Subject: Robotic flow wrapping line, twelve a year

Hello,

We build packaging lines for food companies. Several customers want filled cartons wrapped in fours, and they can't find people to load a wrapper by hand. We need a robotic flow wrapping line that takes cartons in single file, groups them with a robot and wraps them in film. We expect to sell twelve a year.

A carton is 55 x 105 x 70 mm, has a smooth top and weighs up to 350 g. The line must take 480 cartons a minute and deliver 120 packs of four, with the 55 mm sides in a row along the pack. The robot should be rated for 3 kg of cartons in one lift. A carton 60 mm high will follow; new size parts for it are acceptable.

Film comes on reels 400 mm wide with 76 mm cores, up to 24 kg each. One person must be able to load a reel from the floor, and join it to the old film without threading the machine again.

With its doors shut the line must fit 7.5 m along the pack flow, 5.5 m across and 2.9 m high. It may weigh 3.5 t. The outlet belt must be 930 mm above the floor, to meet the case packer. The site gives 400 V three-phase with neutral at 32 A, and air at 6 bar. The halls are dry, and machines are wiped down, not hosed.

Openings and reach distances must follow ISO 13857. Operators must see the film and the seals while the line runs.

We are a sheet-metal and machine shop. We will not make moulds or press tools for twelve lines, and two fitters assemble each one.

Kind regards,
Head of machine building

---

**What 480 cartons a minute asks**

A pack is 4 x 55 = 220 mm long. Film must also cover the 70 mm height and the 45 mm jaws: 335 mm. I take a pitch of 350, so film runs at 120 x 0.35 = 42 m/min (0.7 m/s). Cartons arrive with the 105 side along the chain: 480 x 0.105 = 50 m/min. The supply drive reaches over 130.

**1. Eight cartons a lift**

Single picks would need 480 strokes a minute. Eight cartons weigh 2.8 kg, inside the 3 kg rating, and leave one second a cycle. The heads stand 60 apart in two fours, with 35 between the fours' cartons, so a pusher of the infeed fits between them.

Three 22 mm cups hold each carton. At 0.2 bar of vacuum and a 19 mm lip they give 3 x 284 mm² x 0.02 N/mm² = 17 N. A carton weighs 3.4 N, but at 3 g upward it pulls with 0.35 x 9.81 x 4 = 14 N, so the margin is thin. Sideways, with friction taken as 0.5, (17 - 3.4) x 0.5 = 6.8 N holds a carton to 2 g; the robot's path must be planned below that, or the vacuum raised.

**2. Two pocket belts feed the robot**

With one belt, either filling stops during a pick or the robot chases moving cartons. Two belts side by side, each with its own drive, take turns: one train of eight fills at 480 x 0.06 = 29 m/min while the robot empties the other. Between stations a belt can reach 170 m/min. Two sponge-tyred wheels hold the queue back and release one carton per pocket.

**3. A delta robot under the roof**

A gantry would move its beam and some motors every second. A delta keeps its three shoulder drives still. The arms are 350 long and the rods 850; pick and place lie about 0.4 m apart.

I estimate 10 kg on the rods. At 3 g upward, 10 x 9.81 x 4 x 0.35 = 137 N m, even if one arm took it all. Each shoulder gives 120 N m rated and 300 peak through a 32:1 reducer, whose bearings carry the arm. The tool turn gives 5 and 16 N m; its hoses limit it to 90 degrees each way.

Arms and rods are bought carbon tube with bonded aluminium ends. Sprung ball joints part in a crash. Of each pair of dowels in the robot's base, one stands in a hole and one in a slot, since two holes would not accept the error in their spacing.

**4. Film from below, reels at the front**

With film from above, the lengthwise seal lies under the pack and its wheels need a gap in the belt. With film from below, the seal stands on top and one 250 mm belt carries the whole tube.

Reels over the wrapper would mean lifting 24 kg above its 1750 mm body. A reel stand in line would add its 1.26 m to 6.73 m and miss the 7.5 m limit. So the stand is in front, with reel axes at 778 mm. The web runs through the foot of the cell at 150 mm, and a bar at 45 degrees turns it toward the wrapper.

Each reel hangs on an overhung expanding shaft. At the front bearing the moment is about 91 N m with a full reel, or 22 MPa in the 35 mm spindle. Vacuum holds the waiting film end, a cylinder presses the splice and a cutter parts the old web.

**5. Folding and the lengthwise seal**

Two polished folding plates turn the 400 web into a tube of 110 x 72: (400 - 364) / 2 = 18 mm of fin. They are size parts. Three pairs of 100 mm steel wheels draw, heat and cool the fin. Air closes them, and every stop opens them by 3 mm, so hot wheels don't rest on standing film. Each pair's drive gives 6 N m, or 120 N at the rim. A hand dial moves all three heads 15 up or down.

**6. Cross seal that travels with the film**

Rotary jaws touch each line of film only briefly. Here a crank of 75 moves the jaws 150 mm. If 100 of that is at film speed, the seal gets 0.1 / 0.7 = 0.14 s.

- Travel: with an estimated 70 kg moving, ½ x 70 x 12.6² x 0.075² = 31 N m at even crank speed. Following the film asks more; the drive has 90 rated, 250 peak.
- Closing: disc springs give 3.4 kN as the jaws meet, 6 degrees before dead centre. 2 x 3400 x 0.06 x sin 6° x 1.29 = 55 N m, of 90 rated.

The jaws open 140 mm. A toothed knife passes between their halves.

**7. One wall carries the wrapper**

Deck, seal heads, former and discharge hang from a 12 mm steel wall, so film and lengthwise seal are open to the operator. A tube frame behind stiffens it. A 30 mm wall would add about 640 kg and break the mass limit. The cell's posts and roof rails are of 100 x 100 x 5 tube with knee braces, because the robot shakes its roof.

**8. One geared servo for eight places**

The supply chain, both pocket belts, infeed, deck, film pull and both reels use the same 750 W unit, 23 N m rated. On the largest wheel that is 23 / 0.09 = 256 N; a loaded pocket belt of about 6.5 kg needs 130 N at 20 m/s². The discharge has a 7 N m worm gear motor and reaches 70 m/min.

**Making**

- Main frames: S235 tube, sawn, welded and powder coated.
- Skins, infeed guides and former: 304 sheet, laser cut and folded.
- Conveyor sides: 10 mm aluminium, laser cut.
- Seal heads, jaw beams and the robot's drive brackets: milled. Rollers, shafts and housings: turned; the plain 20 mm shafts are ground.
- The bulged robot covers are printed in PA12, which needs no mould.
- Guards: sawn aluminium profile with routed polycarbonate panes; acrylic for the folded tunnels and the hoods' curved panes.
- Bought: drives, reducers, bearings, belts, chain, cylinders, expanding shafts, blower and controls.

**Cables and air**

The cabinet stands behind the cell. Leads enter through the rear panel and run along the floor, up a post and a knee brace to the roof, or through the wrapper's rear. The operator panel's lead runs inside its swing arm. One vacuum hose drops from the roof with slack to the gripper, where a short hose feeds each head.

**Assembly and service**

1. Weld and coat the frames; set the rivet nuts.
2. Stand the cell. Build the robot's drives and arms on its base, lift it under the roof, then add rods and gripper.
3. Fit pocket belts, infeed, supply chain and guards.
4. Build the jaws' carriage in its cabinet, join the wrapper's wall to it, then fit the jaw drives and the jaws.
5. Hang deck, seal heads, former and discharge; fit the hoods.
6. Add film unit, reel stand, panel, blower and cabinet. Run leads, test stops and thread film.

In a seal head, each spindle takes its upper bearing on the bench, and a stepped ram then presses both in, so the force does not pass through the balls. Hoods open 105 degrees on gas springs. Snub rollers shift 8 mm each way to tension the flat belts.

**Check against the brief**

- 480 cartons and 120 packs a minute: drive speeds suffice; carton behaviour at 2 g, the robot's cycle and seal quality are to be tested.
- 3 kg a lift: peak shoulder torque suffices for the upward pull by the sum above; the cups' grip and the sprung joints' hold in fast moves, and the continuous motor load, are to be tested.
- 60 mm carton: to be tested, with new folding plates. Film 400 wide leaves a fin of 28, but its top stays 62 + 28 = 90 above the belt, as 72 + 18 is now, so it passes the preheating shoe if the heads keep their height. The seal then lies 10 further above the carton. If that wrap proves too loose, will you buy 380 reels for this carton? With them the heads go down by 10 of their 15 mm. Taller cartons are limited to 78 mm by the infeed lid.
- Reels: met for width, core and loading height. One person's lift isn't shown: ISO 11228-1 starts from 25 kg and deducts for reach and height, so a lifting aid for the 24 kg reel must be chosen. Joining without rethreading is provided for by the splicer and to be tested; the dancer stores only about 0.2 m, 0.3 s of film, so the line must slow for a splice. Both reels must have the same width.
- Size: met, 6.73 x 4.83 x 2.62 m.
- Mass: about 3.0 t estimated; to be weighed.
- Outlet at 930 mm: met.
- Supply: 14 kW in all. The 2.9 kW of heaters sit on one phase, which then draws about 29 A of 32 at a power factor of 1. Servo drives draw more, so before release the heaters must be spread over three phases, for about 20 A each by the same sum; to be measured. The air cylinders work at 6 bar.
- ISO 13857: missed at two openings. The fin hood's notch over the former is about 200 mm high, over the 120 that the standard's reach distances cover. A pack with its fin is 70 + 18 = 88 high, so before release the notch needs a clear tunnel at most 120 high, with its mouth 850 or more from the wheels. It must open for threading and needs a guard switch. Its shape is still to be worked out: the mouth would lie over the former, where the film's wings spread to both sides and the cheeks stand about 165 above the belt. A discharge tunnel that filled the jaw hood's notch would be 184 high, 64 too much; so the tunnel is 115 high, its upturned end closes the notch above it, and its mouth lies about 860 from the jaws. The film's way through the cell's front pane is 50 high and about 860 from the pocket belts' fingers; at 120 high it would lie only about 820 from them. The film's way out through the cell's side pane is 60 high and only about 560 from the same fingers, so before release strips must narrow it to a slot 20 high round the film, for which 120 is enough. The other openings are to be measured on the first line.
- View: met for the film and the lengthwise seal, through clear guards; partly missed for the cross seal. The jaws stand behind a steel shroud, so that seal is seen only from the side or on the outlet belt. Before release the shroud needs a clear front; which plastic bears the jaws' heat is to be tested. The model still has the steel shroud, and lacks the tunnel over the former with its guard switch and the strips at the film's way out.
- No moulds or press tools: met.
- Wiping down: coated frames and 304 skins suit it. Alcohol cracks bent acrylic, so those panes need an alcohol-free cleaner or must become polycarbonate.
- Two fitters: not shown. The wall's two plates weigh over 400 kg together and need a hoist; the hours are to be worked out.

design.py (build123d, millimetres) builds the pieces and their assembly, and ends with product, the parts list, where each made piece names the folder of its shop programs. Part 1 of 13:

FILE: design.py
"""Robotic flow wrapping line: supply chain, delta robot cell, inverted box-motion wrapper, twin-reel unwinder and discharge."""
from collections import namedtuple
from math import acos, asin, atan2, cos, degrees, hypot, radians, sin, sqrt, tan

from build123d import *


def both(half, middle=0):
    return middle - half, middle + half


def polar(r, angle):
    return r * cos(radians(angle)), r * sin(radians(angle))


def spread(first, last, count):
    return [first + (last - first) * k / (count - 1) for k in range(count)]


# The line: x = 0 at the sealer cabinet's left wall, y = 0 on the product's centre line; products travel toward -x
WORK_H = 930
PRODUCT = (55, 105, 70)  # along the line, across and high; four make a pack, at up to 120 packs a minute, and leave a fin of 18
BEARING_GRIP = 0.02  # N7 seats for the outer rings
# Screws in what turns or shakes go in with thread locker, those in the vacuum manifold with sealant.
# Screws through clear panes are done up to 0.5 N m only, and locked by a nylon patch.
RIVET_HOLE = {5: 7, 6: 9, 8: 11}  # walls thinner than a screw's diameter take a rivet nut
FOOT_H = 10  # levelling pads under the plinths
BOSS_D = 26  # welded into the tube, it takes the foot's thread
PITCH = {3: 0.5, 4: 0.7, 5: 0.8, 6: 1, 8: 1.25, 10: 1.5, 12: 1.75, 16: 2, 22: 1}
CLEARANCE = {3: 3.4, 4: 4.5, 5: 5.5, 6: 6.6, 8: 9, 10: 11, 12: 13.5}
HEADS = {"cap": {3: (5.5, 3, 2.5), 4: (7, 4, 3), 5: (8.5, 5, 4), 6: (10, 6, 5), 8: (13, 8, 6), 10: (16, 10, 8), 12: (18, 12, 10)}}  # ISO 4762: across, high, key
HEADS["button"] = {4: (7.6, 2.2, 2.5), 5: (9.5, 2.75, 3), 6: (10.5, 3.3, 4), 8: (14, 4.4, 5)}  # ISO 7380
HEADS["set"] = {5: (5, 0, 2.5), 6: (6, 0, 3), 8: (8, 0, 4)}  # ISO 4026
STAINLESS, ALUMINIUM, STEEL, CLEAR = "stainless steel", "aluminium", "steel", "clear"
LIGHT_GREY, GREY, SLATE, BLACK = "#d3d5d7 paint", "#8b8d90 paint", "#222c36 paint", "#15181c paint"
BLACK_PLASTIC, WHITE_PLASTIC, GREY_PLASTIC, CARBON = "#18191b plastic", "#eef0f3 plastic", "#a9adb3 plastic", "#2b2d31 plastic"
YELLOW, RED, GREEN, BLUE, ORANGE = "#f2c010 plastic", "#c8401e plastic", "#146a48 plastic", "#2f86d6 plastic", "#e8782e plastic"
HINGE_LEAF, HINGE_L, HINGE_T, HINGE_HOLES = 30, 54, 6, (19, 15)
DOOR_SWING, HOOD_SWING = 161, 105  # until the hinge is folded, and until a hood's gas springs are out, just short of the top rail
SHAFT_D, ROLLER_D, ROLLER_GAP, DRUM_D = 20, 40, 3, 80
ROLLER_SEAT = 28 - BEARING_GRIP  # bearing 6001
SHAFT_K5 = SHAFT_D + 0.01  # ground for the bearings' inner rings
TAKE_UP = 8  # a belt's snub roller can be set this far each way
TRACK_W, SIDE_T, BELT_W, BELT_T = 260, 10, 250, 2  # between a conveyor's side plates
TRACK_Y = TRACK_W / 2 + SIDE_T
ROLLER_Z = WORK_H - BELT_T - ROLLER_D / 2
FILM_UNIT_W, UNWINDER_W = 520, 670
DRIVE_L, DRIVE_HOLES, UNIT_HOLES = 80, 42, 35.5
KEY, DRIVE_KEY_Z = (6, 28), 54  # DIN 6885 parallel key, wide and long, and its middle in a drive's hollow shaft
DRIVE_SHAFT_KEYS = (TRACK_W / 2, TRACK_W + SIDE_T + DRIVE_KEY_Z)
AT10, BELT_BACK, BELT_TOOTH = 10, 2, 2.5  # pitch, back and tooth height of the toothed belts

# Robot cell
CELL_X, CELL_Y, CELL_H = (3095, 5625), (-1050, 750), 2325
GUARD, PANE_T, PANE_SLOT = 45, 6, 14  # aluminium guard profile, and the depth of its slots
PANE_SIDE_GRIP, PANE_GRIP = PANE_SLOT - 2, PANE_SLOT - 6.5  # a pane stands on its slot's floor, with 3 a metre to grow at the sides and the top
SILL_TUBE, CELL_TUBE, BRACE_TUBE = (160, 80, 5), (100, 100, 5), (80, 80, 4)
POST_X, POST_Y = (CELL_X[0] + 95, CELL_X[1] - 95), (CELL_Y[0] + 95, CELL_Y[1] - 95)
CELL_L, CELL_W = POST_X[1] - POST_X[0], POST_Y[1] - POST_Y[0]
SILL_Z, SILL_TOP, ROOF_UNDER, ROOF_Z, ROOF_TOP = 50, 90, 2220, 2270, 2320
FILM_GATE = (3460, 4140)  # the gap in the front sill, where the film comes in
LONG_BRACE, SIDE_BRACE = 430, 330  # how far the knee braces reach along the roof
ROBOT_X, ROBOT_Y = 4200, -150
BLOWER_X, BLOWER_Y = 4880, -720
GUARD_X, GUARD_Y = (CELL_X[0] + GUARD / 2, CELL_X[1] - GUARD / 2), (CELL_Y[0] + GUARD / 2, CELL_Y[1] - GUARD / 2)
OPEN_X, OPEN_Y, OPEN_Z = (CELL_X[0] + GUARD, CELL_X[1] - GUARD), (CELL_Y[0] + GUARD, CELL_Y[1] - GUARD), (SILL_TOP + GUARD, CELL_H - GUARD)
OPEN_H = OPEN_Z[1] - OPEN_Z[0]
MULLION_X, MULLION_Y = (4098, 4803), -230
REAR_MULLION_X = (MULLION_X[0], (MULLION_X[0] + GUARD_X[1]) / 2)
DOOR_X, DOOR_Z = (MULLION_X[0] + 25.5, MULLION_X[1] - 25.5), (1010, OPEN_Z[1] - 4)
FILM_W, FILM_Z = 400, 150  # the web, and its height above the floor on the way to the wrapper

# Delta robot
ARM_ANGLES = (0, 120, 240)
SHOULDER_R, ARM_L, ROD_L, ROD_SPAN, WRIST_R = 170, 350, 850, 160, 80
ARM_UP, ARM_RANGE = 12, (-40, 90)  # the arms stand 12 degrees above level; their range is counted downward from level
BASE_T, DRIVE_DROP, FLANGE_CIRCLE = 20, 100, 50
SHOULDER_Z = ROOF_UNDER - BASE_T - DRIVE_DROP
ELBOW_R, ELBOW_Z = SHOULDER_R + polar(ARM_L, ARM_UP)[0], SHOULDER_Z + polar(ARM_L, ARM_UP)[1]
ROD_SLOPE = degrees(acos((ELBOW_R - WRIST_R) / ROD_L))
WRIST_Z = ELBOW_Z - polar(ROD_L, ROD_SLOPE)[1]
BALL_D, BALL_H = 16, 20  # DIN 71803 ball stud
STUD_Y = ROD_SPAN / 2 - BALL_H
ARM_D, ROD_D, SPRING_PIN_X, SPRING_SIDE = 40, 16, 110, 12  # the springs clear the arm until the elbow has closed to 21 degrees
BRACKET_W, REDUCER_END, MOTOR_END, SHIELD_END, BRAKE_END = (42, 62), 130, 240, 256, 290  # along the shoulder's axis from the arm
STATOR_D, STATOR_W = 86, (156, 222)
WAVE_SPRING_W = (245, 247.5)  # behind the rear bearing, whose outer ring slides in the end shield
RACE_D, RACE_GROOVE = 20.4, 18.6  # a 6002's inner ring: its land, and the floor of its raceway
INPUT_KEY, BRAKE_FLAT = (19, KEY, 116), (14, 1.5, 257, 296)  # shaft, size and middle; shaft, depth, start and end
BRACKET_DOWELS, PAD_DOWELS = both(28), both(72)
DOWEL_SLOT, DOWEL_SLOT_DEEP = (8, 6.04), 10  # in the base, the second dowel of each pair stands in a slot that points at the first
COVER_ROWS = [(125, 78, 80), (160, 98, 116), (260, 96, 122), (350, 102, 144), (405, 94, 138), (430, 74, 112)]  # along the axis, half width, depth under the axis
COVER_LUGS = [(x, w) for x in both(80) for w in (200, 340)]
BUFFER_SPOTS = [polar(64, angle) for angle in (103, 307)]
HOSE_PORT, MOTOR_LEAD, ENCODER_LEAD = (-130, -12), 228, 303  # ways through the base
BOARD, BOARD_HOLES, BOARD_DROP = (110, 70), (50, 30), 12  # the brake release board

# Gripper
MANIFOLD_TUBE, MANIFOLD_L, MANIFOLD_TOP = (40, 110, 4), 510, -42  # heights from the wrist balls
POCKET, ROW_GAP = 60, 30  # the pitch of heads and pockets, and the room for a flight between the two fours
HEAD_X = [side * (ROW_GAP / 2 + POCKET * (k + 0.5)) for side in (-1, 1) for k in range(4)]
HEAD_Y, HEAD_TOP, HEAD_L, HEAD_PORT = 30, -115, 243, 64
CUP_Y, CUP_H = (-24, 0, 24), 22
MANIFOLD_PORT_Z, MANIFOLD_CAP_T, GAUGE_PORT = -85, 6, 15

# Infeed: a lugged belt on a beam and pedestal
INFEED_X, INFEED_WHEEL_X, INFEED_Z, INFEED_WHEEL_D = (2692, 5430), (2795, 5370), 846, 141.4
INFEED_SIDE_Z = (745, WORK_H - 2)
BEAM_TUBE, BEAM_X, BEAM_TOP = (120, 120, 4), (3040, 5300), 670
PEDESTAL_X, CRADLE_X, OUTRIGGER_X = (4150, 4360), (3063, 4540, 5180), (3560, 4980)
INFEED_TEETH, FLIGHTS, INFEED_SPAN = 45, 16, INFEED_WHEEL_X[1] - INFEED_WHEEL_X[0]
FLIGHT_PITCH = (2 * INFEED_SPAN + AT10 * INFEED_TEETH) / FLIGHTS  # 35 teeth: four products, their height and the jaws' width take 335
INFEED_SPACER_X, INFEED_SPACER_Z = (2965, 3216, 4420, 5060), INFEED_Z + 20
LANE_Y, TRACK_H = PRODUCT[1] / 2 + 2, 72  # the guides' faces, and the height of the track's wall
INFEED_GUIDE_X, TRACK_STRAP_X = spread(-1290, 1290, 4), 2923
TRACK_SCREW_X, TRACK_SCREW_Y = spread(-1200, 1200, 4), TRACK_Y - SIDE_T / 2
TRACK_FIXED_X, TRACK_SLOT_L = TRACK_SCREW_X[1], 8  # one round hole places a track; its other screws stand in slots along it
INFEED_LID_X, INFEED_LID_TOP = (2900, 3600), 1012  # its mouth lies over 850 from the gripper's pick
INFEED_PAN_X, WINDOW_HALF = (GUARD_X[0] + 4.5, 3990), (160, 180)  # the pane's window is wider only where the nose bearings must pass
NOSE_WHEEL_XY = (-60, -100)  # the handwheel, from its bracket's foot

# Collator: two pocket belts, each with its own drive; a train of one is filled while the robot empties a train of the other
COLLATOR_Y, COLLATOR_W, COLLATOR_WHEEL_X, COLLATOR_Z, COLLATOR_WHEEL_D = -300, 170, (3355, 5425), 846, 179.6
COLLATOR_TEETH, COLLATOR_BELT_Y, POCKET_BELT_W, TRAINS = 57, 37.5, 32, 3
COLLATOR_SPAN, COLLATOR_OUT = COLLATOR_WHEEL_X[1] - COLLATOR_WHEEL_X[0], COLLATOR_W / 2 + SIDE_T
COLLATOR_SIDE_H, COLLATOR_BED_T, SLIDE_RAIL_T, DEAD_PLATE_T = 150, 12, 6, 8
POCKET_HALF = COLLATOR_BELT_Y + POCKET_BELT_W / 2 + 4  # to the stop rail's face
HEAD_TAKE_UP, JACK_X, JACK_H = 4, 60, 12  # the head shaft slides so far each way with its bearings and drive; the jack blocks' place and height
FORMAT_HOLES_X, FORMAT_HOLES_Z = both(27, 876), spread(-58, 42, 3)  # six M8 holes in each side, from the head shaft
COLLATOR_BED_L, COLLATOR_BED_TOP = COLLATOR_SPAN - 120, COLLATOR_Z + COLLATOR_SIDE_H / 2 + COLLATOR_BED_T
TAIL_SHAFT_KEYS = (-COLLATOR_BELT_Y, COLLATOR_OUT + DRIVE_KEY_Z)
TAIL_SHAFT_L, TAIL_SHAFT_END = 2 * (TRACK_Y + 32), COLLATOR_OUT + DRIVE_L + 36
LANTERN_L, LANTERN_HOLES = 80, 56
PICK_X, FILL_X, CHAIN_END_Y = 4050, 5260, -570  # where a train is emptied and filled, and where the chain hands over to the dead plate
BRIDGE_X, BRIDGE_Y, BRIDGE_TOP = (-320, 195), -465, 1028  # its legs from the lane
SPACER_D, SPACER_SQUEEZE = 150, 1
SPACER_X = (SPACER_D + PRODUCT[0]) / 2 - SPACER_SQUEEZE
SPACING_SLIDE_T, SPACING_SET, SPACING_CLAMP_X, SPACING_WHEEL_Z = 6, 7, (-280, -180), -32  # the left wheel can be set so much nearer
LANE_HALF, LANE_GUIDE_W = PRODUCT[0] / 2 + 1, 32

# Supply conveyor: a slat chain that runs aslant into the cell, to the collator's filling place
PROFILE, SUPPLY_TURN, SUPPLY_WHEEL_Y, SUPPLY_Z, SUPPLY_WHEEL_D = 66, -20, (-2950, -35), 867, 142  # y along the conveyor, from the dead plate
SUPPLY_L = SUPPLY_WHEEL_Y[1] - SUPPLY_WHEEL_Y[0]
SUPPLY_BEAM_Z = SUPPLY_Z + (SUPPLY_WHEEL_D - PROFILE) / 2
RETURN_GUIDE = (150, -24, 18)  # from the wheel's centre, and its radius
LEG_Y, LEG_TOP, CHEEK_T = (-2560, -2150), SUPPLY_Z - 85, 8
CHEEK_OUT = PROFILE / 2 + CHEEK_T
CHAIN_SHAFT_KEYS = (0, -CHEEK_OUT - DRIVE_KEY_Z)
RAIL_POST_Y, SENSOR_BRIDGE_Y = spread(-2660, -320, 4), (-1400, -700)
SUPPLY_TUNNEL_Y, SUPPLY_TUNNEL_H = (-930, -60), 125  # 14 clear over the products; its mouth lies over 850 from sprocket and spacing wheels
SENSOR_BRIDGE = [(0, -90, 0), (0, -90, 145), (0, 90, 145), (0, 90, 0)]

# The supply conveyor's third leg, under its drive in the cell
INNER_LEG_Y = SUPPLY_WHEEL_Y[1] - 80

# Cell guards
CABLE_PORT = (3700, 255)  # x and z of the way from the cabinet into the cell
STRIP_W = (OPEN_Y[1] - MULLION_Y - GUARD / 2, MULLION_Y - GUARD / 2 - OPEN_Y[0])
GUARD_SINK = 15  # screw heads lie this deep in the profiles
LOCK_H = 1600
SUPPLY_GATE_X, SUPPLY_GATE_TOP = FILL_X + (CHAIN_END_Y - GUARD_Y[0]) * tan(radians(SUPPLY_TURN)), SUPPLY_BEAM_Z + SUPPLY_TUNNEL_H + 3
STILE_TAIL, SUPPLY_LEAD_Z = 200, 825
BONDED_Y = GUARD_Y[0] + 0.2  # panes with a free edge are bonded to one flank of their slots with silicone

# Wrapper body
BODY_X, BODY_Y, PLINTH_H, BODY_H = (-75, 3075), (260, 675), 110, 1750
BODY_TUBE, BASE_TUBE = (50, 50, 4), (100, 100, 5)
BODY_L = BODY_X[1] - BODY_X[0] - 100  # between the corner posts
SKIN_Y, SKIN_T, WALL_T, WALL_TOP = 275, 2, 12, 1600
WALL_BACK = SKIN_Y + SKIN_T + WALL_T
SEAM_X, UPPER_SEAM_X, SEAM_Z = 1760, 2116, 868  # the skins' seam steps sideways behind the deck
BASE_X, BASE_Y, PLINTH_Y, PLINTH_X = (-45, 3045), (315, 620), -15, (815, 2530)
FILM_FOOT_X, PULL_X, PULL_Z = 2630, 2701, 344
FILM_FOOT_Y = -265  # its levelling foot
WALL_PORTS = [(90, 690), (700, 560), (1080, 825), (1500, 1180), (2250, 820), (700, 1300), (1125, 1196), (1293, 1196), (1642, 1196)]  # x and z of the cable holes
LAMP_SPOTS = [(470, 1544), (1400, 1544)]
DOOR_PITCH = (BODY_X[1] - BODY_X[0]) / 4

# Sealer cabinet
SEALER_W, SEALER_Y, SEALER_H, DOOR_TOP, DOOR_DEPTH = 810, -520, 815, 747, 32
CAB_TUBE, BED_Z = (40, 40, 3), (255, 275)
BEVEL_W, BEVEL_OUT = 66, 20  # the upright bevels of door and band
CAB_X, CAB_Y = (22, SEALER_W - 22), (SEALER_Y + DOOR_DEPTH + 23, SKIN_Y - 20)
CAB_FOOT_X = both(325, SEALER_W / 2)  # two levelling feet in the lower front rail
CAB_RAIL_L = CAB_Y[1] - CAB_Y[0] - CAB_TUBE[0]
CAB_POST_Z = SEALER_H - 2 - CAB_RAIL_L  # the foot of the rear posts

# Cross sealer, box motion: a crank moves the carriage with the film, a rocker closes the jaws
JAW_X, SEAL_Z, JAW_L, JAW_H, JAW_OPEN = 420, 970, 300, 45, 35
CRANK_R, ROCKER_R, LINK_L, LINK_T = 75, 60, 205, 12
FORK_GAP, FORK_R, JAW_PIN = 16.2, 7, (12, 50)  # both closing links lie in the columns' plane, held in a fork at each end
JAW_PIN_SEAT = JAW_PIN[0] - 0.02
ROCKER_L, ROCKER_WEB = 89, 30  # with its hub; from the shaft to the floor of each fork
JAW_SQUEEZE = 0.8  # the jaws meet 6 degrees before dead centre; the rest lifts the upper beam so far against its springs
LINK_RISE = LINK_L + ROCKER_R - JAW_OPEN - JAW_SQUEEZE / 2
RAIL_Y, COLUMN_Y, COLUMN_D, BEAM_W, BEAM_H, PAD_T = 150, 185, 25, 60, 60, 8
CARRIAGE_Z, UPRIGHT_X, GUIDE_Z, TABLE_Y = BED_Z[1] + 40, 50, 700, 222
LOWER_BEAM_Z, UPPER_BEAM_Z = both(JAW_OPEN + JAW_H + PAD_T + BEAM_H / 2, SEAL_Z)
ROCKER_Z, YOKE_Z = LOWER_BEAM_Z - LINK_RISE, LOWER_BEAM_Z - 2 * LINK_RISE
WRIST_PIN_X = JAW_X - 35
CRANK_X = WRIST_PIN_X - sqrt(LINK_L ** 2 - CRANK_R ** 2)
JAW_HALF_X, HEATER_INSET, HEATER_DEEP, KNIFE_STROKE, TONGUES = 12, 2.5, 135, 15, (-230, 250)
TONGUE_GAP, TONGUE_LAND, TABLE_T, TABLE_SCREW_Z = 1.5, 0.6, 3, (GUIDE_Z - 32, GUIDE_Z + 18)
JAW_SPRING_L = 20  # eleven discs, 22.5 free: each pack holds the upper beam down with 1.7 kN, 2.2 at dead centre, and gives 3.5 in all
ROCKER_SET, ROCKER_OPEN = (degrees(asin((rise ** 2 + ROCKER_R ** 2 - LINK_L ** 2) / (2 * rise * ROCKER_R))) for rise in (LINK_RISE, LINK_RISE - JAW_OPEN))
ROCKER_PIN = polar(ROCKER_R, ROCKER_SET)
JAW_RANGE = [ROCKER_OPEN - ROCKER_SET, 90 - ROCKER_SET]
LINK_LEAN, ROD_LEAN = degrees(asin(ROCKER_PIN[0] / LINK_L)), degrees(atan2(CRANK_R, WRIST_PIN_X - CRANK_X))

# Sealer cabinet's skins and the jaw shroud
SHROUD_X, SHROUD_Y, SHROUD_Z = (239, 629), -400, (1205, 1272)
SIDE_PORTS = [(-200, 750), (190, 170)]  # y and z of the holes for the discharge's leads
LATCH_X, LATCH_DEEP, KEEPER_X = 136, 62, (-94, 12)
TUNNEL = (-TRACK_Y - 6, 1130)  # front and top of the opening in the hoods' sides
SIDE_TONGUE_Z = (824, 881)  # the cabinet's sides reach to within 6 of the conveyors' plates and return belts

# Deck: the belt that carries the film tube under the fin heads
DECK_X, DECK_Y, DECK_LOW = (818, 2130), -190, 812
DECK_ROLLER_X, DECK_DRUM_AT_XZ, SNUB_SPAN, SNUB_Z = (600, 2105), (1240, 680), 55, 864
DECK_WHEELS = [(DECK_ROLLER_X[0], ROLLER_Z, 20), (DECK_DRUM_AT_XZ[0] - SNUB_SPAN, SNUB_Z, -20), (*DECK_DRUM_AT_XZ, DRUM_D / 2), (DECK_DRUM_AT_XZ[0] + SNUB_SPAN, SNUB_Z, -20), (DECK_ROLLER_X[1], ROLLER_Z, 20)]
LOCK_X, LOCK_Z = (1160, 2045, 2190, 2465), 876
FIN_SWITCH_XY = (2092, -146)

# Fin sealer: three heads over the product, the middle one hot
FIN_X, FIN_Z, FIN_W, FIN_H, FIN_FRONT, FIN_KNEE = (1169, 1337, 1686), 1085, 150, 187, -130, (123, 70)
FIN_MODULE, FIN_TEETH, HEAD_T, LEVER_LEAD_Z = 2, 50, 36, 78
FIN_Y = FIN_MODULE * FIN_TEETH / 2
NIP_STROKE, NIP_REACH, SLIDE_HALF = 3, 42, 24  # how far a nip opens; its cylinder's length to the rod's shoulder; from there to the spindle
SLIDE_ROD_X, SPINDLE_L = 27, HEAD_T + 107
CARRIER_XZ, CARRIER_SLOTS, HEAD_LIFT, DIAL_XZ = (1430, 1200), (355, 120), 15, (138, -115)  # the heads can be set this far up and down
RAM_XZ = (-20, 50)  # the top of the height jack's ram, from the dial

# Former: folds the film, which comes from below, round the product
FORMER_X, FORMER_LOW, FORMER_STOP = (2135, 2505), 690, (2252, 807)
FORMER_NOSE, FOLD_Y, FOLD_H, FOLD_L, FOLD_SCREW_X = 2689, PRODUCT[1] / 2 + 2.5, PRODUCT[2] + 2, 525, (-460, -300)
SIDE_RAKE, TOP_RAKE = 23, 10  # of the tube's mouth, against the flow
FORMING_BOX_L, FORMING_FLOOR_L = FORMER_NOSE - FORMER_X[0] - 15, 335
FORMER_SIDE = [(0, -8), (0, -118), (175, FORMER_LOW - WORK_H), (340, FORMER_LOW - WORK_H), (370, -115), (370, -8)]

# Hoods
HOOD_X, HOOD_TOP, HOOD_BACK, HOOD_R = [(0, SEALER_W), (822, 2128)], 1596, 222, (280, 366)
HOOP, HOOD_FRAME_T, HOOD_PANE_T, HOOD_TAIL = 30, 4, 4, 58.26
FIN_HOOD_CENTRE = (30, HOOD_TOP - HOOD_R[1])
HOOD_W = [x1 - x0 for x0, x1 in HOOD_X]
HOOD_RAIL_L = [w - 2 * (HOOP + HOOD_FRAME_T) for w in HOOD_W]
HANDLE = [(-155, 0, 0), (-155, 0, 55), (-155, 100, 55), (155, 100, 55), (155, 0, 55), (155, 0, 0)]
GAS_TOP, GAS_FOOT = (245, 1500), (170, 1145)
WINDOW_SCREW_YZ = [(HOOD_BACK - 20, 1290), (HOOD_BACK - 20, 1450), (-75, TUNNEL[1] + 20), (110, TUNNEL[1] + 20), (TUNNEL[0] - 20, 1040), (-215, SEALER_H + 20), (-465, SEALER_H + 20)]
JAW_REGULATOR_XZ = [(524, 1341), (425, 1382)]
GAS_L, GAS_LEAN = hypot(GAS_TOP[0] - GAS_FOOT[0], GAS_TOP[1] - GAS_FOOT[1]), degrees(atan2(GAS_TOP[0] - GAS_FOOT[0], GAS_TOP[1] - GAS_FOOT[1]))

# Discharge: an overhung belt on two struts
OUT_ROLLER_X, OUT_DRUM_XZ, OUT_LOW = (-1082, 285), (-287, 747), 830
OUT_WHEELS = [(OUT_ROLLER_X[0], ROLLER_Z, 20), (OUT_DRUM_XZ[0] - SNUB_SPAN, SNUB_Z, -20), (*OUT_DRUM_XZ, DRUM_D / 2), (OUT_DRUM_XZ[0] + SNUB_SPAN, SNUB_Z, -20), (OUT_ROLLER_X[1], ROLLER_Z, 20)]
DRUM_SPACER_XZ = [(-366, 790), (-214, 790)]
DRUM_SLOT_XZ, DRUM_SLOT_SLANT = (-350, 832), 32  # a second, longer track for the snub roller, beside the drum
STRUT_TOP, STRUT_FOOT, FORK_L = (-298, 682), (-66, 50), 48
STRUT_L = hypot(STRUT_TOP[0] - STRUT_FOOT[0], STRUT_TOP[1] - STRUT_FOOT[1])
STRUT_LEAN = degrees(atan2(STRUT_TOP[0] - STRUT_FOOT[0], STRUT_TOP[1] - STRUT_FOOT[1]))
COVER_X, COVER_Y, COVER_Z, TUNNEL_X = (-1036, -400), (205, 350), (857, 1018, 1110), (-530, -9)  # y: roof and wall, behind the side plate
NOZZLE_X = -25  # the reject nozzle, on its rod

# Film unit: pulls the web from under the cell and sends it up to the former
FILM_UNIT_X, FILM_UNIT_TOP, FILM_SIDE_T, FILM_UNIT_Y = (2460, 2780), 515, 15, -275
PULL_D, NIP_SQUEEZE, NIP_SWITCH_XZ = 100, 0.8, (2628, 438)
PULL_KEY_Z = FILM_UNIT_W + FILM_SIDE_T + DRIVE_KEY_Z
NIP_BLOCK_T, NIP_FOOT, NIP_INSET, FILM_ROLLER_W = 12, 36, 24, 484  # a nip block reaches so far back, and so far in, to its cylinder
FILM_WHEELS, TRACKING = [(2490, 462), (2752, 490)], 3  # x and z of the handwheels; each clamps a roller's front end, so far off square at most
FILM_ROLLER_XZ = [(2735, FILM_Z + 22), (PULL_X - (PULL_D + ROLLER_D) / 2 + NIP_SQUEEZE, PULL_Z), *FILM_WHEELS]  # inlet, nip, outlet and upper roller
FILM_OUT = FILM_UNIT_Y - FILM_SIDE_T

# Unwinder: two driven reels, a splicer between them and a sprung dancer under each
UNWINDER_X, UNWINDER_Y, UNWINDER_T, UNWINDER_HALF, UNWINDER_Z = 4120, -2175, 12, 628, (362, 938)
REEL_Y, REEL_Z, REEL_D, CORE_D, MANDREL_L = 460, 778, (180, 305), 76.2, 660
REEL_BOSS, REEL_KEY_Z, MANDREL_D = 50, -40 - DRIVE_KEY_Z, 75
WEB_MIDDLE, WEB_BAR_D = 350, 25  # the running web's middle, out from the plate
LEDGE_ANGLES, LEDGE_Z = (90, 210, 330), (90, 680)
RUNNER_TUBE, RUNNER_Y, RUNNER_X, STAY_X = (80, 80, 4), (-2480, -1930), (3270, 4132, 5150), 4860
WING = [(197, 628), (225, 628, 10), (320, 505, 60), (450, 450, 110), (565, 490, 60), (625, 552, 14), (660, 520, 14), (605, 435, 60), (485, 365, 30), (410, 365, 30), (300, 450, 60), (197, 545)]
WEB_ROLLER_YZ, TIE_YZ, SPLICE_ROLLER_YZ = [(448, 400), (300, 487)], [(560, 448), (215, 585)], (24, 600)
EXIT_ROLLER_YZ = (-SPLICE_ROLLER_YZ[0], 384)  # the running web hangs plumb through the splicer's gap, 6 off the pad
DANCER_PIVOT, DANCER_L, DANCER_DROOP, DANCER_X = (125, 405), 345, 13, 130
SPLICE_Z, TAPE_LINK = 540, ((628, 520), (715, 605))
CUTTER_YZ, CUTTER_PARK, CUTTER_STROKE, HOLD_PORTS = (85, 581), 85, 500, both(100)
CUTTER_SLOT = (29, 35)  # the web's way through a cutter's shroud, above the rail's middle
DANCER_SPRING = (260, 250)  # where it pulls on the arm, and its fitted length
VALVE_YZ, SPLICE_SWITCH_YZ, REEL_SENSOR_YZ = (165, 545), (108, 465), (212, 652)
TAPE_LINK_L = hypot(TAPE_LINK[1][0] - TAPE_LINK[0][0], TAPE_LINK[1][1] - TAPE_LINK[0][1])
FILM_T = 0.3
WEB_R = ROLLER_D / 2 + 0.2
DANCER_YZ = [a + b for a, b in zip(DANCER_PIVOT, polar(DANCER_L, -DANCER_DROOP))]
WEB_WAY = [(*TIE_YZ[0], -12.5), (*DANCER_YZ, -WEB_R), (*WEB_ROLLER_YZ[0], WEB_R), (*WEB_ROLLER_YZ[1], -WEB_R), (*TIE_YZ[1], 12.5), (*SPLICE_ROLLER_YZ, WEB_R), (SPLICE_ROLLER_YZ[0], SPLICE_Z - 20, WEB_R)]
OUTLET_X, OUTLET_Z, OUTLET_T = 3358, 150, 5

# Swing arm and operator panel
SWING_ANGLE, SWING_L, SWING_TUBE, SWING_Z, SWING_RANGE = -80.5, 1520, (60, 80, 4), 2572, 35
MAST_TOP, PANEL_TOP, PANEL_W, PANEL_H, PANEL_DEEP, PANEL_TURN, PANEL_RANGE = 2400, 1742, 476, 462, 110, -40, 90
CAP_H, SCREEN, BUTTON_X, BUTTON_Z = 52, (330, 232), (-148, -90, -32, 26, 83, 140), -138
MAST_FOOT_T = 15

# Blower and lamp
BLOWER_AXIS = 124

# Electrical cabinet, behind the cell
BOX_X, BOX_Y, BOX_H, BOX_T = (2890, 3890), (800, 1340), 2155, 2
BOX_W, BOX_DEEP = BOX_X[1] - BOX_X[0], BOX_Y[1] - BOX_Y[0] - DOOR_DEPTH - 1
BOX_SIDE_T = 4  # the sides take the hinges' load when the door is pushed right open
VENT_Y, VENT_Z, VENT, PLATE_OFF = 1088, 1945, 240, LANTERN_L + 5
TOWER_X = -255
ENTRY, ENTRY_YZ = (300, 120), (220, 230)

# The film's way under the cell: a bar at 45 degrees turns it toward the wrapper
TURNING_DRIFT = polar(radians(180) * WEB_BAR_D / 2, 45)[0]  # half a wrap carries the web so far toward -x and toward +y
TURNING_X, TURNING_SET = UNWINDER_X - WEB_MIDDLE - TURNING_DRIFT, 7  # the bar's slots shift the web 10 each way

# Earthing screws: mounting plate, cabinet door, wrapper, cell and supply conveyor

# Leads
SERVO_D, SIGNAL_D, AIR_D, HOSE_D = 11, 7, 8, 38
RUBBER, EARTH_CORE = "black rubber", "#9ab82a plastic"
OVER_DRIVES = [(70, 100), (130, 100), (130, 250)]  # out of a module in the cabinet, and forward past the row of drives
BRAKE_OUTLETS = [(30, -28, 0, -35), (-46, 12, -36, 0), (30, 28, 0, 35)]  # on the brake board, and the way out of its cover

# ---------------------------------------------------------------- Placing

CUT = Mode.SUBTRACT
WAYS = {"+x": (1, 0, 0), "-x": (-1, 0, 0), "+y": (0, 1, 0), "-y": (0, -1, 0), "+z": (0, 0, 1), "-z": (0, 0, -1)}
ACROSS = {"+x": "+y", "-x": "-y", "+y": "-x", "-y": "+x", "+z": "+x", "-z": "+x"}
Screws = namedtuple("Screws", "head d length grip places sunk nut", defaults=[0, False])


def at(x, y, z, way="+z", turn=0):
    """A place whose z points that way; where that way is level, its y points up."""
    return Plane((x, y, z), WAYS[ACROSS[way]], WAYS[way]).location * Rot(0, 0, turn)


def grid(xs, ys, zs, way="+z", turn=0):
    xs, ys, zs = (v if hasattr(v, "__iter__") else [v] for v in (xs, ys, zs))
    return [at(x, y, z, way, turn) for x in xs for y in ys for z in zs]


def sides(half, ys, zs):
    """Places on two faces across x, looking outward."""
    return grid(-half, ys, zs, "-x") + grid(half, ys, zs, "+x")


def bolt_circle(d, count, z, way="+z", start=0):
    return [at(*polar(d / 2, start + 360 * k / count), z, way) for k in range(count)]


def each(frames, *places):
    return [frame * place for frame in frames for place in places]


def spot(place, x=0, y=0, z=0):
    return tuple(round(v, 9) for v in (place * Pos(x, y, z)).position)


def heading(place):
    return tuple(round(v, 6) for v in place.z_axis.direction)


# ---------------------------------------------------------------- Features
# Each works on the open BuildPart. Points (u, v) across an axis are (y, z) for "x", (x, z) for "y" and (x, y) for "z"; a slanted axis is a Plane.


def plane(axis, offset):
    return axis.offset(offset) if isinstance(axis, Plane) else {"x": Plane.YZ.offset(offset), "y": Plane.XZ.offset(-offset), "z": Plane.XY.offset(offset)}[axis]


def outline(on, points):
    """A closed sketch through points (u, v) or (u, v, corner radius)."""
    with BuildSketch(on) as sketch:
        Polygon(*[p[:2] for p in points], align=None)
        for p in points:
            if len(p) > 2:
                fillet(sketch.vertices().sort_by_distance((*p[:2], 0))[0], p[2])
    return sketch.sketch


def prism(axis, start, end, *points, mode=Mode.ADD):
    extrude(outline(plane(axis, start), points), amount=end - start, dir=axis.z_dir if isinstance(axis, Plane) else WAYS["+" + axis], mode=mode)


def block(x0, x1, y0, y1, z0, z1, mode=Mode.ADD):
    with Locations(((x0 + x1) / 2, (y0 + y1) / 2, (z0 + z1) / 2)):
        Box(abs(x1 - x0), abs(y1 - y0), abs(z1 - z0), mode=mode)


def pad(axis, start, end, w, h, r, *centres, mode=Mode.ADD):
    """Rectangles w x h with corner radius r, extruded along the axis."""
    with BuildSketch(plane(axis, start)) as sketch:
        with Locations(*centres or [(0, 0)]):
            RectangleRounded(w, h, r) if r else Rectangle(w, h)
    extrude(sketch.sketch, amount=end - start, dir=WAYS["+" + axis], mode=mode)


def rod(axis, start, end, d, *centres, mode=Mode.ADD):
    with BuildSketch(plane(axis, start)) as sketch:
        with Locations(*centres or [(0, 0)]):
            Circle(d / 2)
    extrude(sketch.sketch, amount=end - start, dir=WAYS["+" + axis], mode=mode)


def bore(axis, start, end, d, *centres):
    rod(axis, start, end, d, *centres, mode=CUT)


def seat(place, d, depth, lead=0.5):
    """A fitting bore with its lead-in, down from that place."""
    profile = outline(Plane(place * Plane.XZ.location), [(0, 0), (d / 2 + lead, 0), (d / 2, -lead), (d / 2, -depth), (0, -depth)])
    revolve(profile, place.z_axis, mode=CUT)


def turned(*points, mode=Mode.ADD):
    """Revolves a profile of (diameter, z) or (diameter, z, corner radius) about z."""
    revolve(outline(Plane.XZ, [(p[0] / 2, *p[1:]) for p in points]), Axis.Z, mode=mode)


def sleeve(inside, outside, start, end):
    turned((inside, start), (outside, start), (outside, end), (inside, end))


def stepped(start, *steps, lead=0.5):
    """A shaft along z from its steps (diameter, end), each with a lead-in chamfer."""
    points = [(0, start)]
    for before, (d, end), after in zip([(0,), *steps], steps, [*steps[1:], (0,)]):
        points += [(d - 2 * lead, start), (d, start + lead)] if d > before[0] + 3 * lead else [(d, start)]
        points += [(d, end - lead), (d - 2 * lead, end)] if d > after[0] + 3 * lead else [(d, end)]
        start = end
    turned(*points, (0, start))


def key(shaft, size, *middles, mode=Mode.ADD):
    """Parallel keys on the +x side of a shaft along z, or their seats."""
    wide, long = size
    with BuildSketch(plane("x", shaft / 2 - wide / 2 - 0.5)) as sketch:
        with Locations(*[(0, z) for z in middles]):
            SlotOverall(long, wide, rotation=90)
    extrude(sketch.sketch, amount=wide, dir=WAYS["+x"], mode=mode)


def keyway(shaft, size, start, end):
    block(0, shaft / 2 + size[0] / 2 - 0.2, *both(size[0] / 2 + 0.015), start, end, mode=CUT)


def flat(shaft, depth, start, end, mode=Mode.ADD):
    block(shaft / 2 - depth, shaft, *both(shaft / 2), start, end, mode=mode)


def folded(axis, start, end, t, *points):
    """Sheet of thickness t to the left of a line of points; bends have the inside radius t, or the point's third number."""
    spots = [Vector(*p[:2]) for p in points]
    ways = [(b - a).normalized() for a, b in zip(spots, spots[1:])]
    right, left = [], []
    for p, here, u, v in zip(points, spots, [ways[0], *ways], [*ways, ways[-1]]):
        there, turn = here + Vector(-u.Y - v.Y, u.X + v.X) * t / (1 + u.dot(v)), u.cross(v).Z
        r = p[2] if len(p) > 2 else t
        right.append((here.X, here.Y, r + t * (turn > 0)) if abs(turn) > 1e-6 else (here.X, here.Y))
        left.append((there.X, there.Y, r + t * (turn < 0)) if abs(turn) > 1e-6 else (there.X, there.Y))
    prism(axis, start, end, *right, *left[::-1])


def mitre(z, angle, way):
    """Saws off what lies beyond z; the cut leans by the angle across x."""
    split(bisect_by=Plane((0, 0, z), z_dir=(-way * sin(radians(angle)), 0, way * cos(radians(angle)))), keep=Keep.BOTTOM)


def box_tube(w, h, wall, length, start=0, end=0):
    """Hollow section along z, w across x, with its ends mitred by start and end."""
    pad("z", -w, length + w, w, h, 2 * wall)
    pad("z", -w, length + w, w - 2 * wall, h - 2 * wall, wall, mode=CUT)
    mitre(0, start, -1)
    mitre(length, end, 1)


def bent(points, radius, d, wall=0, square=False):
    """Rod or tube along a centre line with bends of one radius."""
    with BuildLine(mode=Mode.PRIVATE) as path:
        FilletPolyline(*points, radius=radius)
    first, second = (Vector(b) - Vector(a) for a, b in zip(points, points[1:3]))
    with BuildSketch(Plane(points[0], first.cross(second), first)) as sketch:
        RectangleRounded(d, d, 2 * wall) if square else Circle(d / 2)
        if wall:
            offset(amount=-wall, mode=CUT)
    sweep(sketch.sketch, path.wire())


def belt(axis, start, end, t, *wheels):
    """An endless belt on wheels (u, v, radius), taken anticlockwise; a wheel on its back has a negative radius."""
    with BuildSketch(plane(axis, start)) as sketch:
        for out, mode in ((t, Mode.ADD), (0, CUT)):
            rims = [(Vector(u, v), r + out if r > 0 else r - t + out) for u, v, r in wheels]
            normals = [(b - a).normalized().rotate(Axis.Z, -degrees(acos((p - q) / (b - a).length))) for (a, p), (b, q) in zip(rims, rims[1:] + rims[:1])]
            with BuildLine():
                for k, (centre, r) in enumerate(rims):
                    run = Line(rims[k - 1][0] + normals[k - 1] * rims[k - 1][1], centre + normals[k - 1] * r)
                    TangentArc(run @ 1, centre + normals[k] * r, tangent=run % 1)
            make_face(mode=mode)
    extrude(sketch.sketch, amount=end - start, dir=WAYS["+" + axis])


def web(start, end, t, *wheels):
    """A stretch of film across z, from the first wheel (x, y, radius) round the others to the last; it passes a negative radius clockwise."""
    with BuildSketch(Plane.XY.offset(start)) as sketch:
        with BuildLine():
            ends = []
            for out in (t, 0):
                rims = [(Vector(x, y), r + out if r > 0 else r - t + out) for x, y, r in wheels]
                runs = [Line(a + n * p, b + n * q) for (a, p), (b, q) in zip(rims, rims[1:]) for n in [(b - a).normalized().rotate(Axis.Z, -degrees(acos((p - q) / (b - a).length)))]]
                for before, after in zip(runs, runs[1:]):
                    TangentArc(before @ 1, after @ 0, tangent=before % 1)
                ends.append((runs[0] @ 0, runs[-1] @ 1))
            for pair in zip(*ends):
                Line(*pair)
        make_face()
    extrude(sketch.sketch, amount=end - start, dir=WAYS["+z"])


def tapped(d, depth, *places):
    """Threads down from these places, with the core hole two pitches deeper."""
    with Locations(*places):
        for across, deep in ((d, depth), (round(d - PITCH[d] + 0.001, 1), depth + 2 * PITCH[d])):
            Cylinder(across / 2, deep, align=(Align.CENTER, Align.CENTER, Align.MAX), mode=CUT)


def screws_in(part, places, screws, depths):
    """Those screws that pass through a copy of the piece at one of these depths, in the piece's own frame."""
    box, found = part.bounding_box(), {}
    spans = list(zip(box.min, box.max))
    for local in (place.inverse() * screw for place in places for screw in screws.places):
        head, way = tuple(local.position), heading(local)
        if any(all(low < v - depth * w < high for (low, high), v, w in zip(spans, head, way)) for depth in depths):
            found[tuple(round(v + 0.013, 1) for v in head + way)] = local
    return list(found.values())


def clearance_holes(part, places, *patterns):
    for screws in patterns:
        with Locations(*screws_in(part, places, screws, spread(0.5, screws.grip - 0.5, 9))):
            Cylinder(CLEARANCE[screws.d] / 2, screws.grip, align=(Align.CENTER, Align.CENTER, Align.MAX), mode=CUT)
            if screws.sunk:
                Cylinder(HEADS[screws.head][screws.d][0] / 2 + 1, screws.sunk, align=(Align.CENTER, Align.CENTER, Align.MIN), mode=CUT)


def thread_depth(screws):
    return screws.length - screws.grip + 2 * PITCH[screws.d]


def tapped_holes(part, places, *patterns):
    """Where the drill would break out behind, the thread goes right through; a thin wall gets the hole for a rivet nut."""
    solid = part.solid()
    for screws in patterns:
        holes, depth = each(screws_in(part, places, screws, [screws.grip + 1]), Pos(0, 0, -screws.grip)), thread_depth(screws)
        if screws.nut:
            with Locations(*holes):
                Cylinder(RIVET_HOLE[screws.d] / 2, 2 * screws.d, align=(Align.CENTER, Align.CENTER, Align.MAX), mode=CUT)
            continue
        point = depth + 2 * PITCH[screws.d] + 0.3 * screws.d
        blind = [solid.is_inside(spot(hole, 0.4 * screws.d, 0.3 * screws.d, -point)) for hole in holes]
        for kind in set(blind):
            tapped(screws.d, depth if kind else point, *[hole for hole, b in zip(holes, blind) if b == kind])


def threads_in(part, places, *patterns):
    """The tapped holes of a bought unit."""
    return [{"male": False, "d": s.d, "pitch": PITCH[s.d], "from": spot(hole, z=-s.grip), "to": spot(hole, z=-s.grip - thread_depth(s))}
            for s in patterns for hole in screws_in(part, places, s, [s.grip + 1])]


def under(*patterns):
    """Where these screws enter their thread."""
    return [place for screws in patterns for place in each(screws.places, Pos(0, 0, -screws.grip))]


def nut_thread(d):
    return [{"male": False, "d": d, "pitch": PITCH[d], "from": [0, 0, 0], "to": [0, 0, -2 * d]}]


def stud(d, length):
    """The male thread of a bought fitting, down from its origin."""
    return [{"male": True, "d": d, "pitch": PITCH[d], "from": [0, 0, 0], "to": [0, 0, -length]}]


def button_threads(top, deep, *xs):
    return [{"male": False, "d": 22, "pitch": PITCH[22], "from": [x, 0, top], "to": [x, 0, top - deep]} for x in xs]


def make_screw(head, d, length):
    across, high, key = HEADS[head][d]
    with BuildPart() as p:
        crown = {"cap": [(across, 0), (across, 0.9 * high), (0.9 * across, high)], "button": [(across, 0), (across, 0.15 * high), (0.9 * across, 0.4 * high), (0.5 * across, high)], "set": []}[head]
        turned((0, -length), (d - 1, -length), (d, 0.5 - length), (d, 0), *crown, (0, high))
        with BuildSketch(Plane.XY.offset(high)):
            RegularPolygon(key / 2, 6, major_radius=False)
        extrude(amount=-0.35 * d, mode=CUT)
    return p.part


def link_fork(high):
    """A slot through the middle of a beam for a link's eye, and the reamed hole for its pin."""
    pad("z", *both(high / 2), FORK_GAP, 60, FORK_R, mode=CUT)
    bore("x", *both(BEAM_W / 2), JAW_PIN_SEAT)

def guard_profile(length, *slots):
    """The 45 x 45 guard extrusion along z, with an M8 core and a pane slot toward each of these angles."""
    pad("z", 0, length, GUARD, GUARD, 2)
    pad("z", 0, length, 11, 11, 1.5, *[(x, y) for x in both(14.5) for y in both(14.5)], mode=CUT)
    bore("z", 0, length, 6.8)
    for angle in slots:
        pad("z", 0, length, *((2 * PANE_SLOT, PANE_T + 0.4) if angle % 180 == 0 else (PANE_T + 0.4, 2 * PANE_SLOT)), 0, polar(GUARD / 2, angle), mode=CUT)


def make_guard_section(*slots):
    with BuildPart() as p:
        guard_profile(10, *slots)
    return p.part


def pane(wide, high):
    """Fills an opening that begins at the origin, and stands in the slots all round."""
    block(-PANE_SIDE_GRIP, wide + PANE_SIDE_GRIP, -PANE_SLOT, high + PANE_GRIP, *both(PANE_T / 2))


def glazing_strip(wide, high, lip=12):
    """Along the top and down one side of a pane."""
    inner = wide - lip * wide / abs(wide)
    prism("z", PANE_T / 2, PANE_T / 2 + 10, (0, high), (wide, high), (wide, 0), (inner, 0), (inner, high - lip), (0, high - lip))


def angle_drive(flange, body, long, motor, reach, hollow):
    """A right-angle gearbox on z = 0 with its servo motor along x; hollow is the room for its output."""
    pad("z", 0, 10, flange, flange, 6)
    rod("z", 10, long, body)
    rod("x", 0, flange / 2 + 4, 0.7 * motor, (0, long / 2 + 5))
    pad("x", flange / 2 + 4, reach - 24, motor, motor, 9, (0, long / 2 + 5))
    rod("x", reach - 24, reach, motor - 8, (0, long / 2 + 5))
    rod("y", 0, motor / 2 + 14, 20, (reach - 40, long / 2 + 5))
    bore("z", 0, long, hollow)


def hollow_output(shaft, long):
    turned((shaft + 0.03, 1), (shaft + 10, 1), (shaft + 10, long + 0.2), (shaft + 16, long + 0.2), (shaft + 16, long + 14), (shaft + 0.03, long + 14))


def roller_tube(width):
    end = width - ROLLER_GAP
    turned((29, ROLLER_GAP), (ROLLER_D - 1, ROLLER_GAP), (ROLLER_D, ROLLER_GAP + 0.5), (ROLLER_D, end - 0.5), (ROLLER_D - 1, end), (29, end), (ROLLER_SEAT, end - 0.5), (ROLLER_SEAT, end - 8),
           (26, end - 8), (26, ROLLER_GAP + 8), (ROLLER_SEAT, ROLLER_GAP + 8), (ROLLER_SEAT, ROLLER_GAP + 0.5))


def roller_axle(width, long=0):
    stepped(0, (12, ROLLER_GAP + 8), (15, width - ROLLER_GAP - 8), (12, long or width))


def pulley(d, wide):
    """A belt wheel for a 20 mm shaft, with a hub for its set screw."""
    turned((21, -wide / 2), (d - 2, -wide / 2), (d, 1 - wide / 2), (d, wide / 2 - 1), (d - 2, wide / 2), (44, wide / 2), (44, wide / 2 + 16), (21, wide / 2 + 16), (20.03, wide / 2 + 15.5), (20.03, 0.5 - wide / 2))
    bore("y", 18, 22, 6.6, (0, wide / 2 + 8))


def toothed_pulley(d, wide, teeth):
    """The gaps take the AT10 tooth: 5 wide at its tip, flanks at 50 degrees."""
    pulley(d, wide)
    root, flare = d / 2 - BELT_TOOTH, BELT_TOOTH * tan(radians(25))
    with BuildSketch(Plane.XY.offset(-wide / 2)) as sketch:
        with PolarLocations(0, teeth):
            Polygon((root, -2.7), (d / 2, -2.7 - flare), (d / 2, 2.7 + flare), (root, 2.7), align=None)
    extrude(sketch.sketch, amount=wide, mode=CUT)


def toothed_belt(axis, wide, d, span):
    belt(axis, *both(wide / 2), BELT_BACK, (0, 0, d / 2), (span, 0, d / 2))
    pad(axis, *both(wide / 2), span - 50, BELT_TOOTH, 0, *[(span / 2, v) for v in both(d / 2 - BELT_TOOTH / 2)])


def collator_pulley(wide=36):
    toothed_pulley(COLLATOR_WHEEL_D, wide, COLLATOR_TEETH)
    for z in (-wide / 2, wide / 2 - 1.5):
        sleeve(COLLATOR_WHEEL_D - 16, COLLATOR_WHEEL_D + 5, z, z + 1.5)


def slotted_profile(length):
    """The 66 x 66 conveyor extrusion, with a groove in each face and an M10 core."""
    pad("z", 0, length, PROFILE, PROFILE, 3)
    pad("z", 0, length, 20, 20, 2, *[(x, y) for x in both(19) for y in both(19)], mode=CUT)
    pad("z", 0, length, 10, 10, 0, *[polar(PROFILE / 2 - 2, angle) for angle in range(0, 360, 90)], mode=CUT)
    bore("z", 0, length, 8.5)


def sector(inside, outside, start, end, first, last, mode=Mode.ADD):
    """A stop lug about z between two angles."""
    revolve(outline(Plane.XZ.rotated((0, 0, first)), [(inside / 2, start), (outside / 2, start), (outside / 2, end), (inside / 2, end)]), Axis.Z, last - first, mode=mode)


def wall_sheet(x0, x1, low, high, behind, t):
    """A plate or skin of the wrapper's wall, with the cable holes and the pull motor's window that fall in it."""
    block(x0, x1, low, high, -behind - t, -behind)
    bore("z", -20, 0, 50, *WALL_PORTS)
    bore("z", -20, 0, 14, *LAMP_SPOTS)
    pad("z", -20, 0, 124, 275, 10, (PULL_X, PULL_Z - 78), mode=CUT)


def hood_line(hood, inset):
    """A hood's curve in (y, z), so far inside its outer face: top rear, corner with its radius, lower end."""
    if hood == 0:
        return [(HOOD_BACK, HOOD_TOP - inset), (SEALER_Y + inset, HOOD_TOP - inset, HOOD_R[0] - inset), (SEALER_Y + inset, SEALER_H)]
    r, (y, z) = HOOD_R[1] - inset, FIN_HOOD_CENTRE
    return [(HOOD_BACK, z + r), (y - r * tan(radians(67.5)), z + r, r), (y - (r - HOOD_TAIL) * sqrt(0.5), z - (r + HOOD_TAIL) * sqrt(0.5))]


def hood_side(hood, inset):
    """The outline of a hood's side, notched for the product's way."""
    top, corner, end = hood_line(hood, inset)
    low, y, z = hood_line(hood, 0)[2][1] + inset, TUNNEL[0] - inset, TUNNEL[1] + inset
    slant = sum(end) - low if hood else end[0]
    foot = [(slant, low), (y, low)] if slant < y - 1 else [(y, sum(end) - y)]
    return [(top[0] - inset, top[1]), corner, *foot, (y, z, 5), (top[0] - inset, z)]


def hoop(hood):
    return [(0, *point[:2]) for point in hood_line(hood, HOOP / 2)]


def push_button():
    turned((0, -28), (22, -28), (22, 0), (30, 0), (30, 8), (23, 8), (23, 11, 2), (0, 11))


def module(w, h, deep):
    """A bought device for the mounting plate, with a fixing lug above and below."""
    pad("z", 0, 3, min(w, 40), h + 36, 3)
    pad("z", 0, deep, w, h, 3)


def shoulder_turns(x, y, z):
    down = SHOULDER_Z - z + HEAD_TOP - HEAD_L - CUP_H
    for place in ROBOT:
        out, aside, _ = spot(place.inverse(), x, y - HEAD_Y)
        out += WRIST_R - SHOULDER_R
        far = hypot(out, down)
        yield ARM_UP + degrees(atan2(down, out) - acos((ARM_L ** 2 + far ** 2 + aside ** 2 - ROD_L ** 2) / (2 * ARM_L * far)))


def collar():
    """The former's shoulder, from the nose: foot and top of a wall's raked edge, then where the film's edge leaves and meets the wing.
    Round each corner the film's angles add up to 360 degrees, so it folds without stretching."""
    dx, dz = FORMER_NOSE - FILM_ROLLER_XZ[2][0], WORK_H - FILM_ROLLER_XZ[2][1]
    rise, side, top = atan2(dz, dx) - asin(WEB_R / hypot(dx, dz)), radians(SIDE_RAKE), radians(TOP_RAKE)
    edge, lip = Vector(-cos(side), 0, sin(side)), Vector(-cos(top), -sin(top), 0)
    droop = atan2(sin(side), cos(side) + cos(rise + side))
    lead = Vector(-sin(droop) * cos(rise), cos(droop), -sin(droop) * sin(rise))
    out = (lead - edge * lead.dot(edge)).normalized()
    flare = atan2(sin(side) * sin(top), out.dot(lip) + sin(side - top))
    foot, spare = Vector(0, FOLD_Y, 0), FILM_W / 2 - FOLD_Y
    head = foot + edge * FOLD_H / sin(side)
    return foot, head, head + (edge * cos(flare) + out * sin(flare)) * (spare - FOLD_H) / sin(side + flare), foot + lead * spare / cos(droop)


# ---------------------------------------------------------------- Where each copy and each screw stands

# The line: x = 0 at the sealer cabinet's left wall, y = 0 on the product's centre line; products travel toward -x

# Robot cell
SIDE_SILL_AT = [at(POST_X[0], POST_Y[0], SILL_Z, "+y"), at(POST_X[1], POST_Y[1], SILL_Z, "-y")]
REAR_SILL_AT = [at(POST_X[0], POST_Y[1], SILL_Z, "+x")]
SHORT_FRONT_SILL_AT = [at(FILM_GATE[0], POST_Y[0], SILL_Z, "-x")]
LONG_FRONT_SILL_AT = [at(POST_X[1], POST_Y[0], SILL_Z, "-x")]
SLEEPER_AT = [at(POST_X[0] + SILL_TUBE[0] / 2, 0, SILL_Z, "+x")]
CELL_POST_AT = [at(POST_X[i], POST_Y[j], SILL_TOP, turn=90 * k) for k, (i, j) in enumerate(((0, 0), (1, 0), (1, 1), (0, 1)))]
LONG_ROOF_RAIL_AT = [at(POST_X[1], POST_Y[0], ROOF_Z, "-x"), at(POST_X[0], POST_Y[1], ROOF_Z, "+x")]
SIDE_ROOF_RAIL_AT = [at(POST_X[0], POST_Y[0], ROOF_Z, "+y"), at(POST_X[1], POST_Y[1], ROOF_Z, "-y")]
LONG_KNEE_BRACE_AT = [at(x, y, ROOF_UNDER - LONG_BRACE, turn=turn) * Pos(50, 0, 0) * Rot(0, 45, 0) for x, turn in zip(POST_X, (0, 180)) for y in POST_Y]
SIDE_KNEE_BRACE_AT = [at(x, y, ROOF_UNDER - SIDE_BRACE / tan(radians(30)), turn=turn) * Pos(50, 0, 0) * Rot(0, 30, 0) for x in POST_X for y, turn in zip(POST_Y, (90, -90))]
POST_GUSSET_AT = [at(x, y, SILL_TOP, turn=turn) * Pos(50, 0, 0) for x in (POST_X[0] - 30, POST_X[1] + 30) for y, turn in zip(POST_Y, (90, -90))]
ROOF_BEAM_AT = grid((ROBOT_X, BLOWER_X), POST_Y[0] + 50, ROOF_UNDER + 60, "+y")
ROBOT_PAD_AT = [Pos(ROBOT_X, ROBOT_Y, ROOF_UNDER)]
BLOWER_PAD_AT = [Pos(BLOWER_X, BLOWER_Y, ROOF_TOP)]
LEVELLING_FOOT_AT = grid(POST_X, (POST_Y[0] + 150, POST_Y[1] - 150), FOOT_H, "-z")

# Delta robot
ROBOT = [at(ROBOT_X, ROBOT_Y, 0, turn=angle) for angle in ARM_ANGLES]
DRIVES = each(ROBOT, at(SHOULDER_R, 0, SHOULDER_Z, "+y"))
ARMS = each(DRIVES, Rot(0, 0, 180 - ARM_UP))
WRIST = Pos(ROBOT_X, ROBOT_Y, WRIST_Z)
ROD_PAIRS = each(ROBOT, at(WRIST_R, 0, WRIST_Z, "+y", 180 - ROD_SLOPE))
RODS = each(ROD_PAIRS, at(0, 0, ROD_SPAN / 2), at(0, 0, -ROD_SPAN / 2, "-z"))
ROD_ENDS = each(RODS, Pos(), at(ROD_L, 0, 0, turn=180))
ROBOT_BASE_AT = [Pos(ROBOT_X, ROBOT_Y, ROOF_UNDER - BASE_T)]
ROBOT_BASE_SCREWS = Screws("cap", 10, 35, 20, grid(both(35, ROBOT_X), spread(*both(55, ROBOT_Y), 3), ROOF_UNDER - BASE_T, "-z"))
DRIVE_BRACKET_AT = [*DRIVES]
DRIVE_BRACKET_SCREWS = Screws("cap", 8, 45, 20, each(DRIVES, *grid((-56, 0, 56), DRIVE_DROP + BASE_T, sum(BRACKET_W) / 2, "+y")))
REDUCER_CASE_AT = [*DRIVES]
REDUCER_OUTPUT_AT = [*ARMS]
REDUCER_INPUT_AT = [*DRIVES]
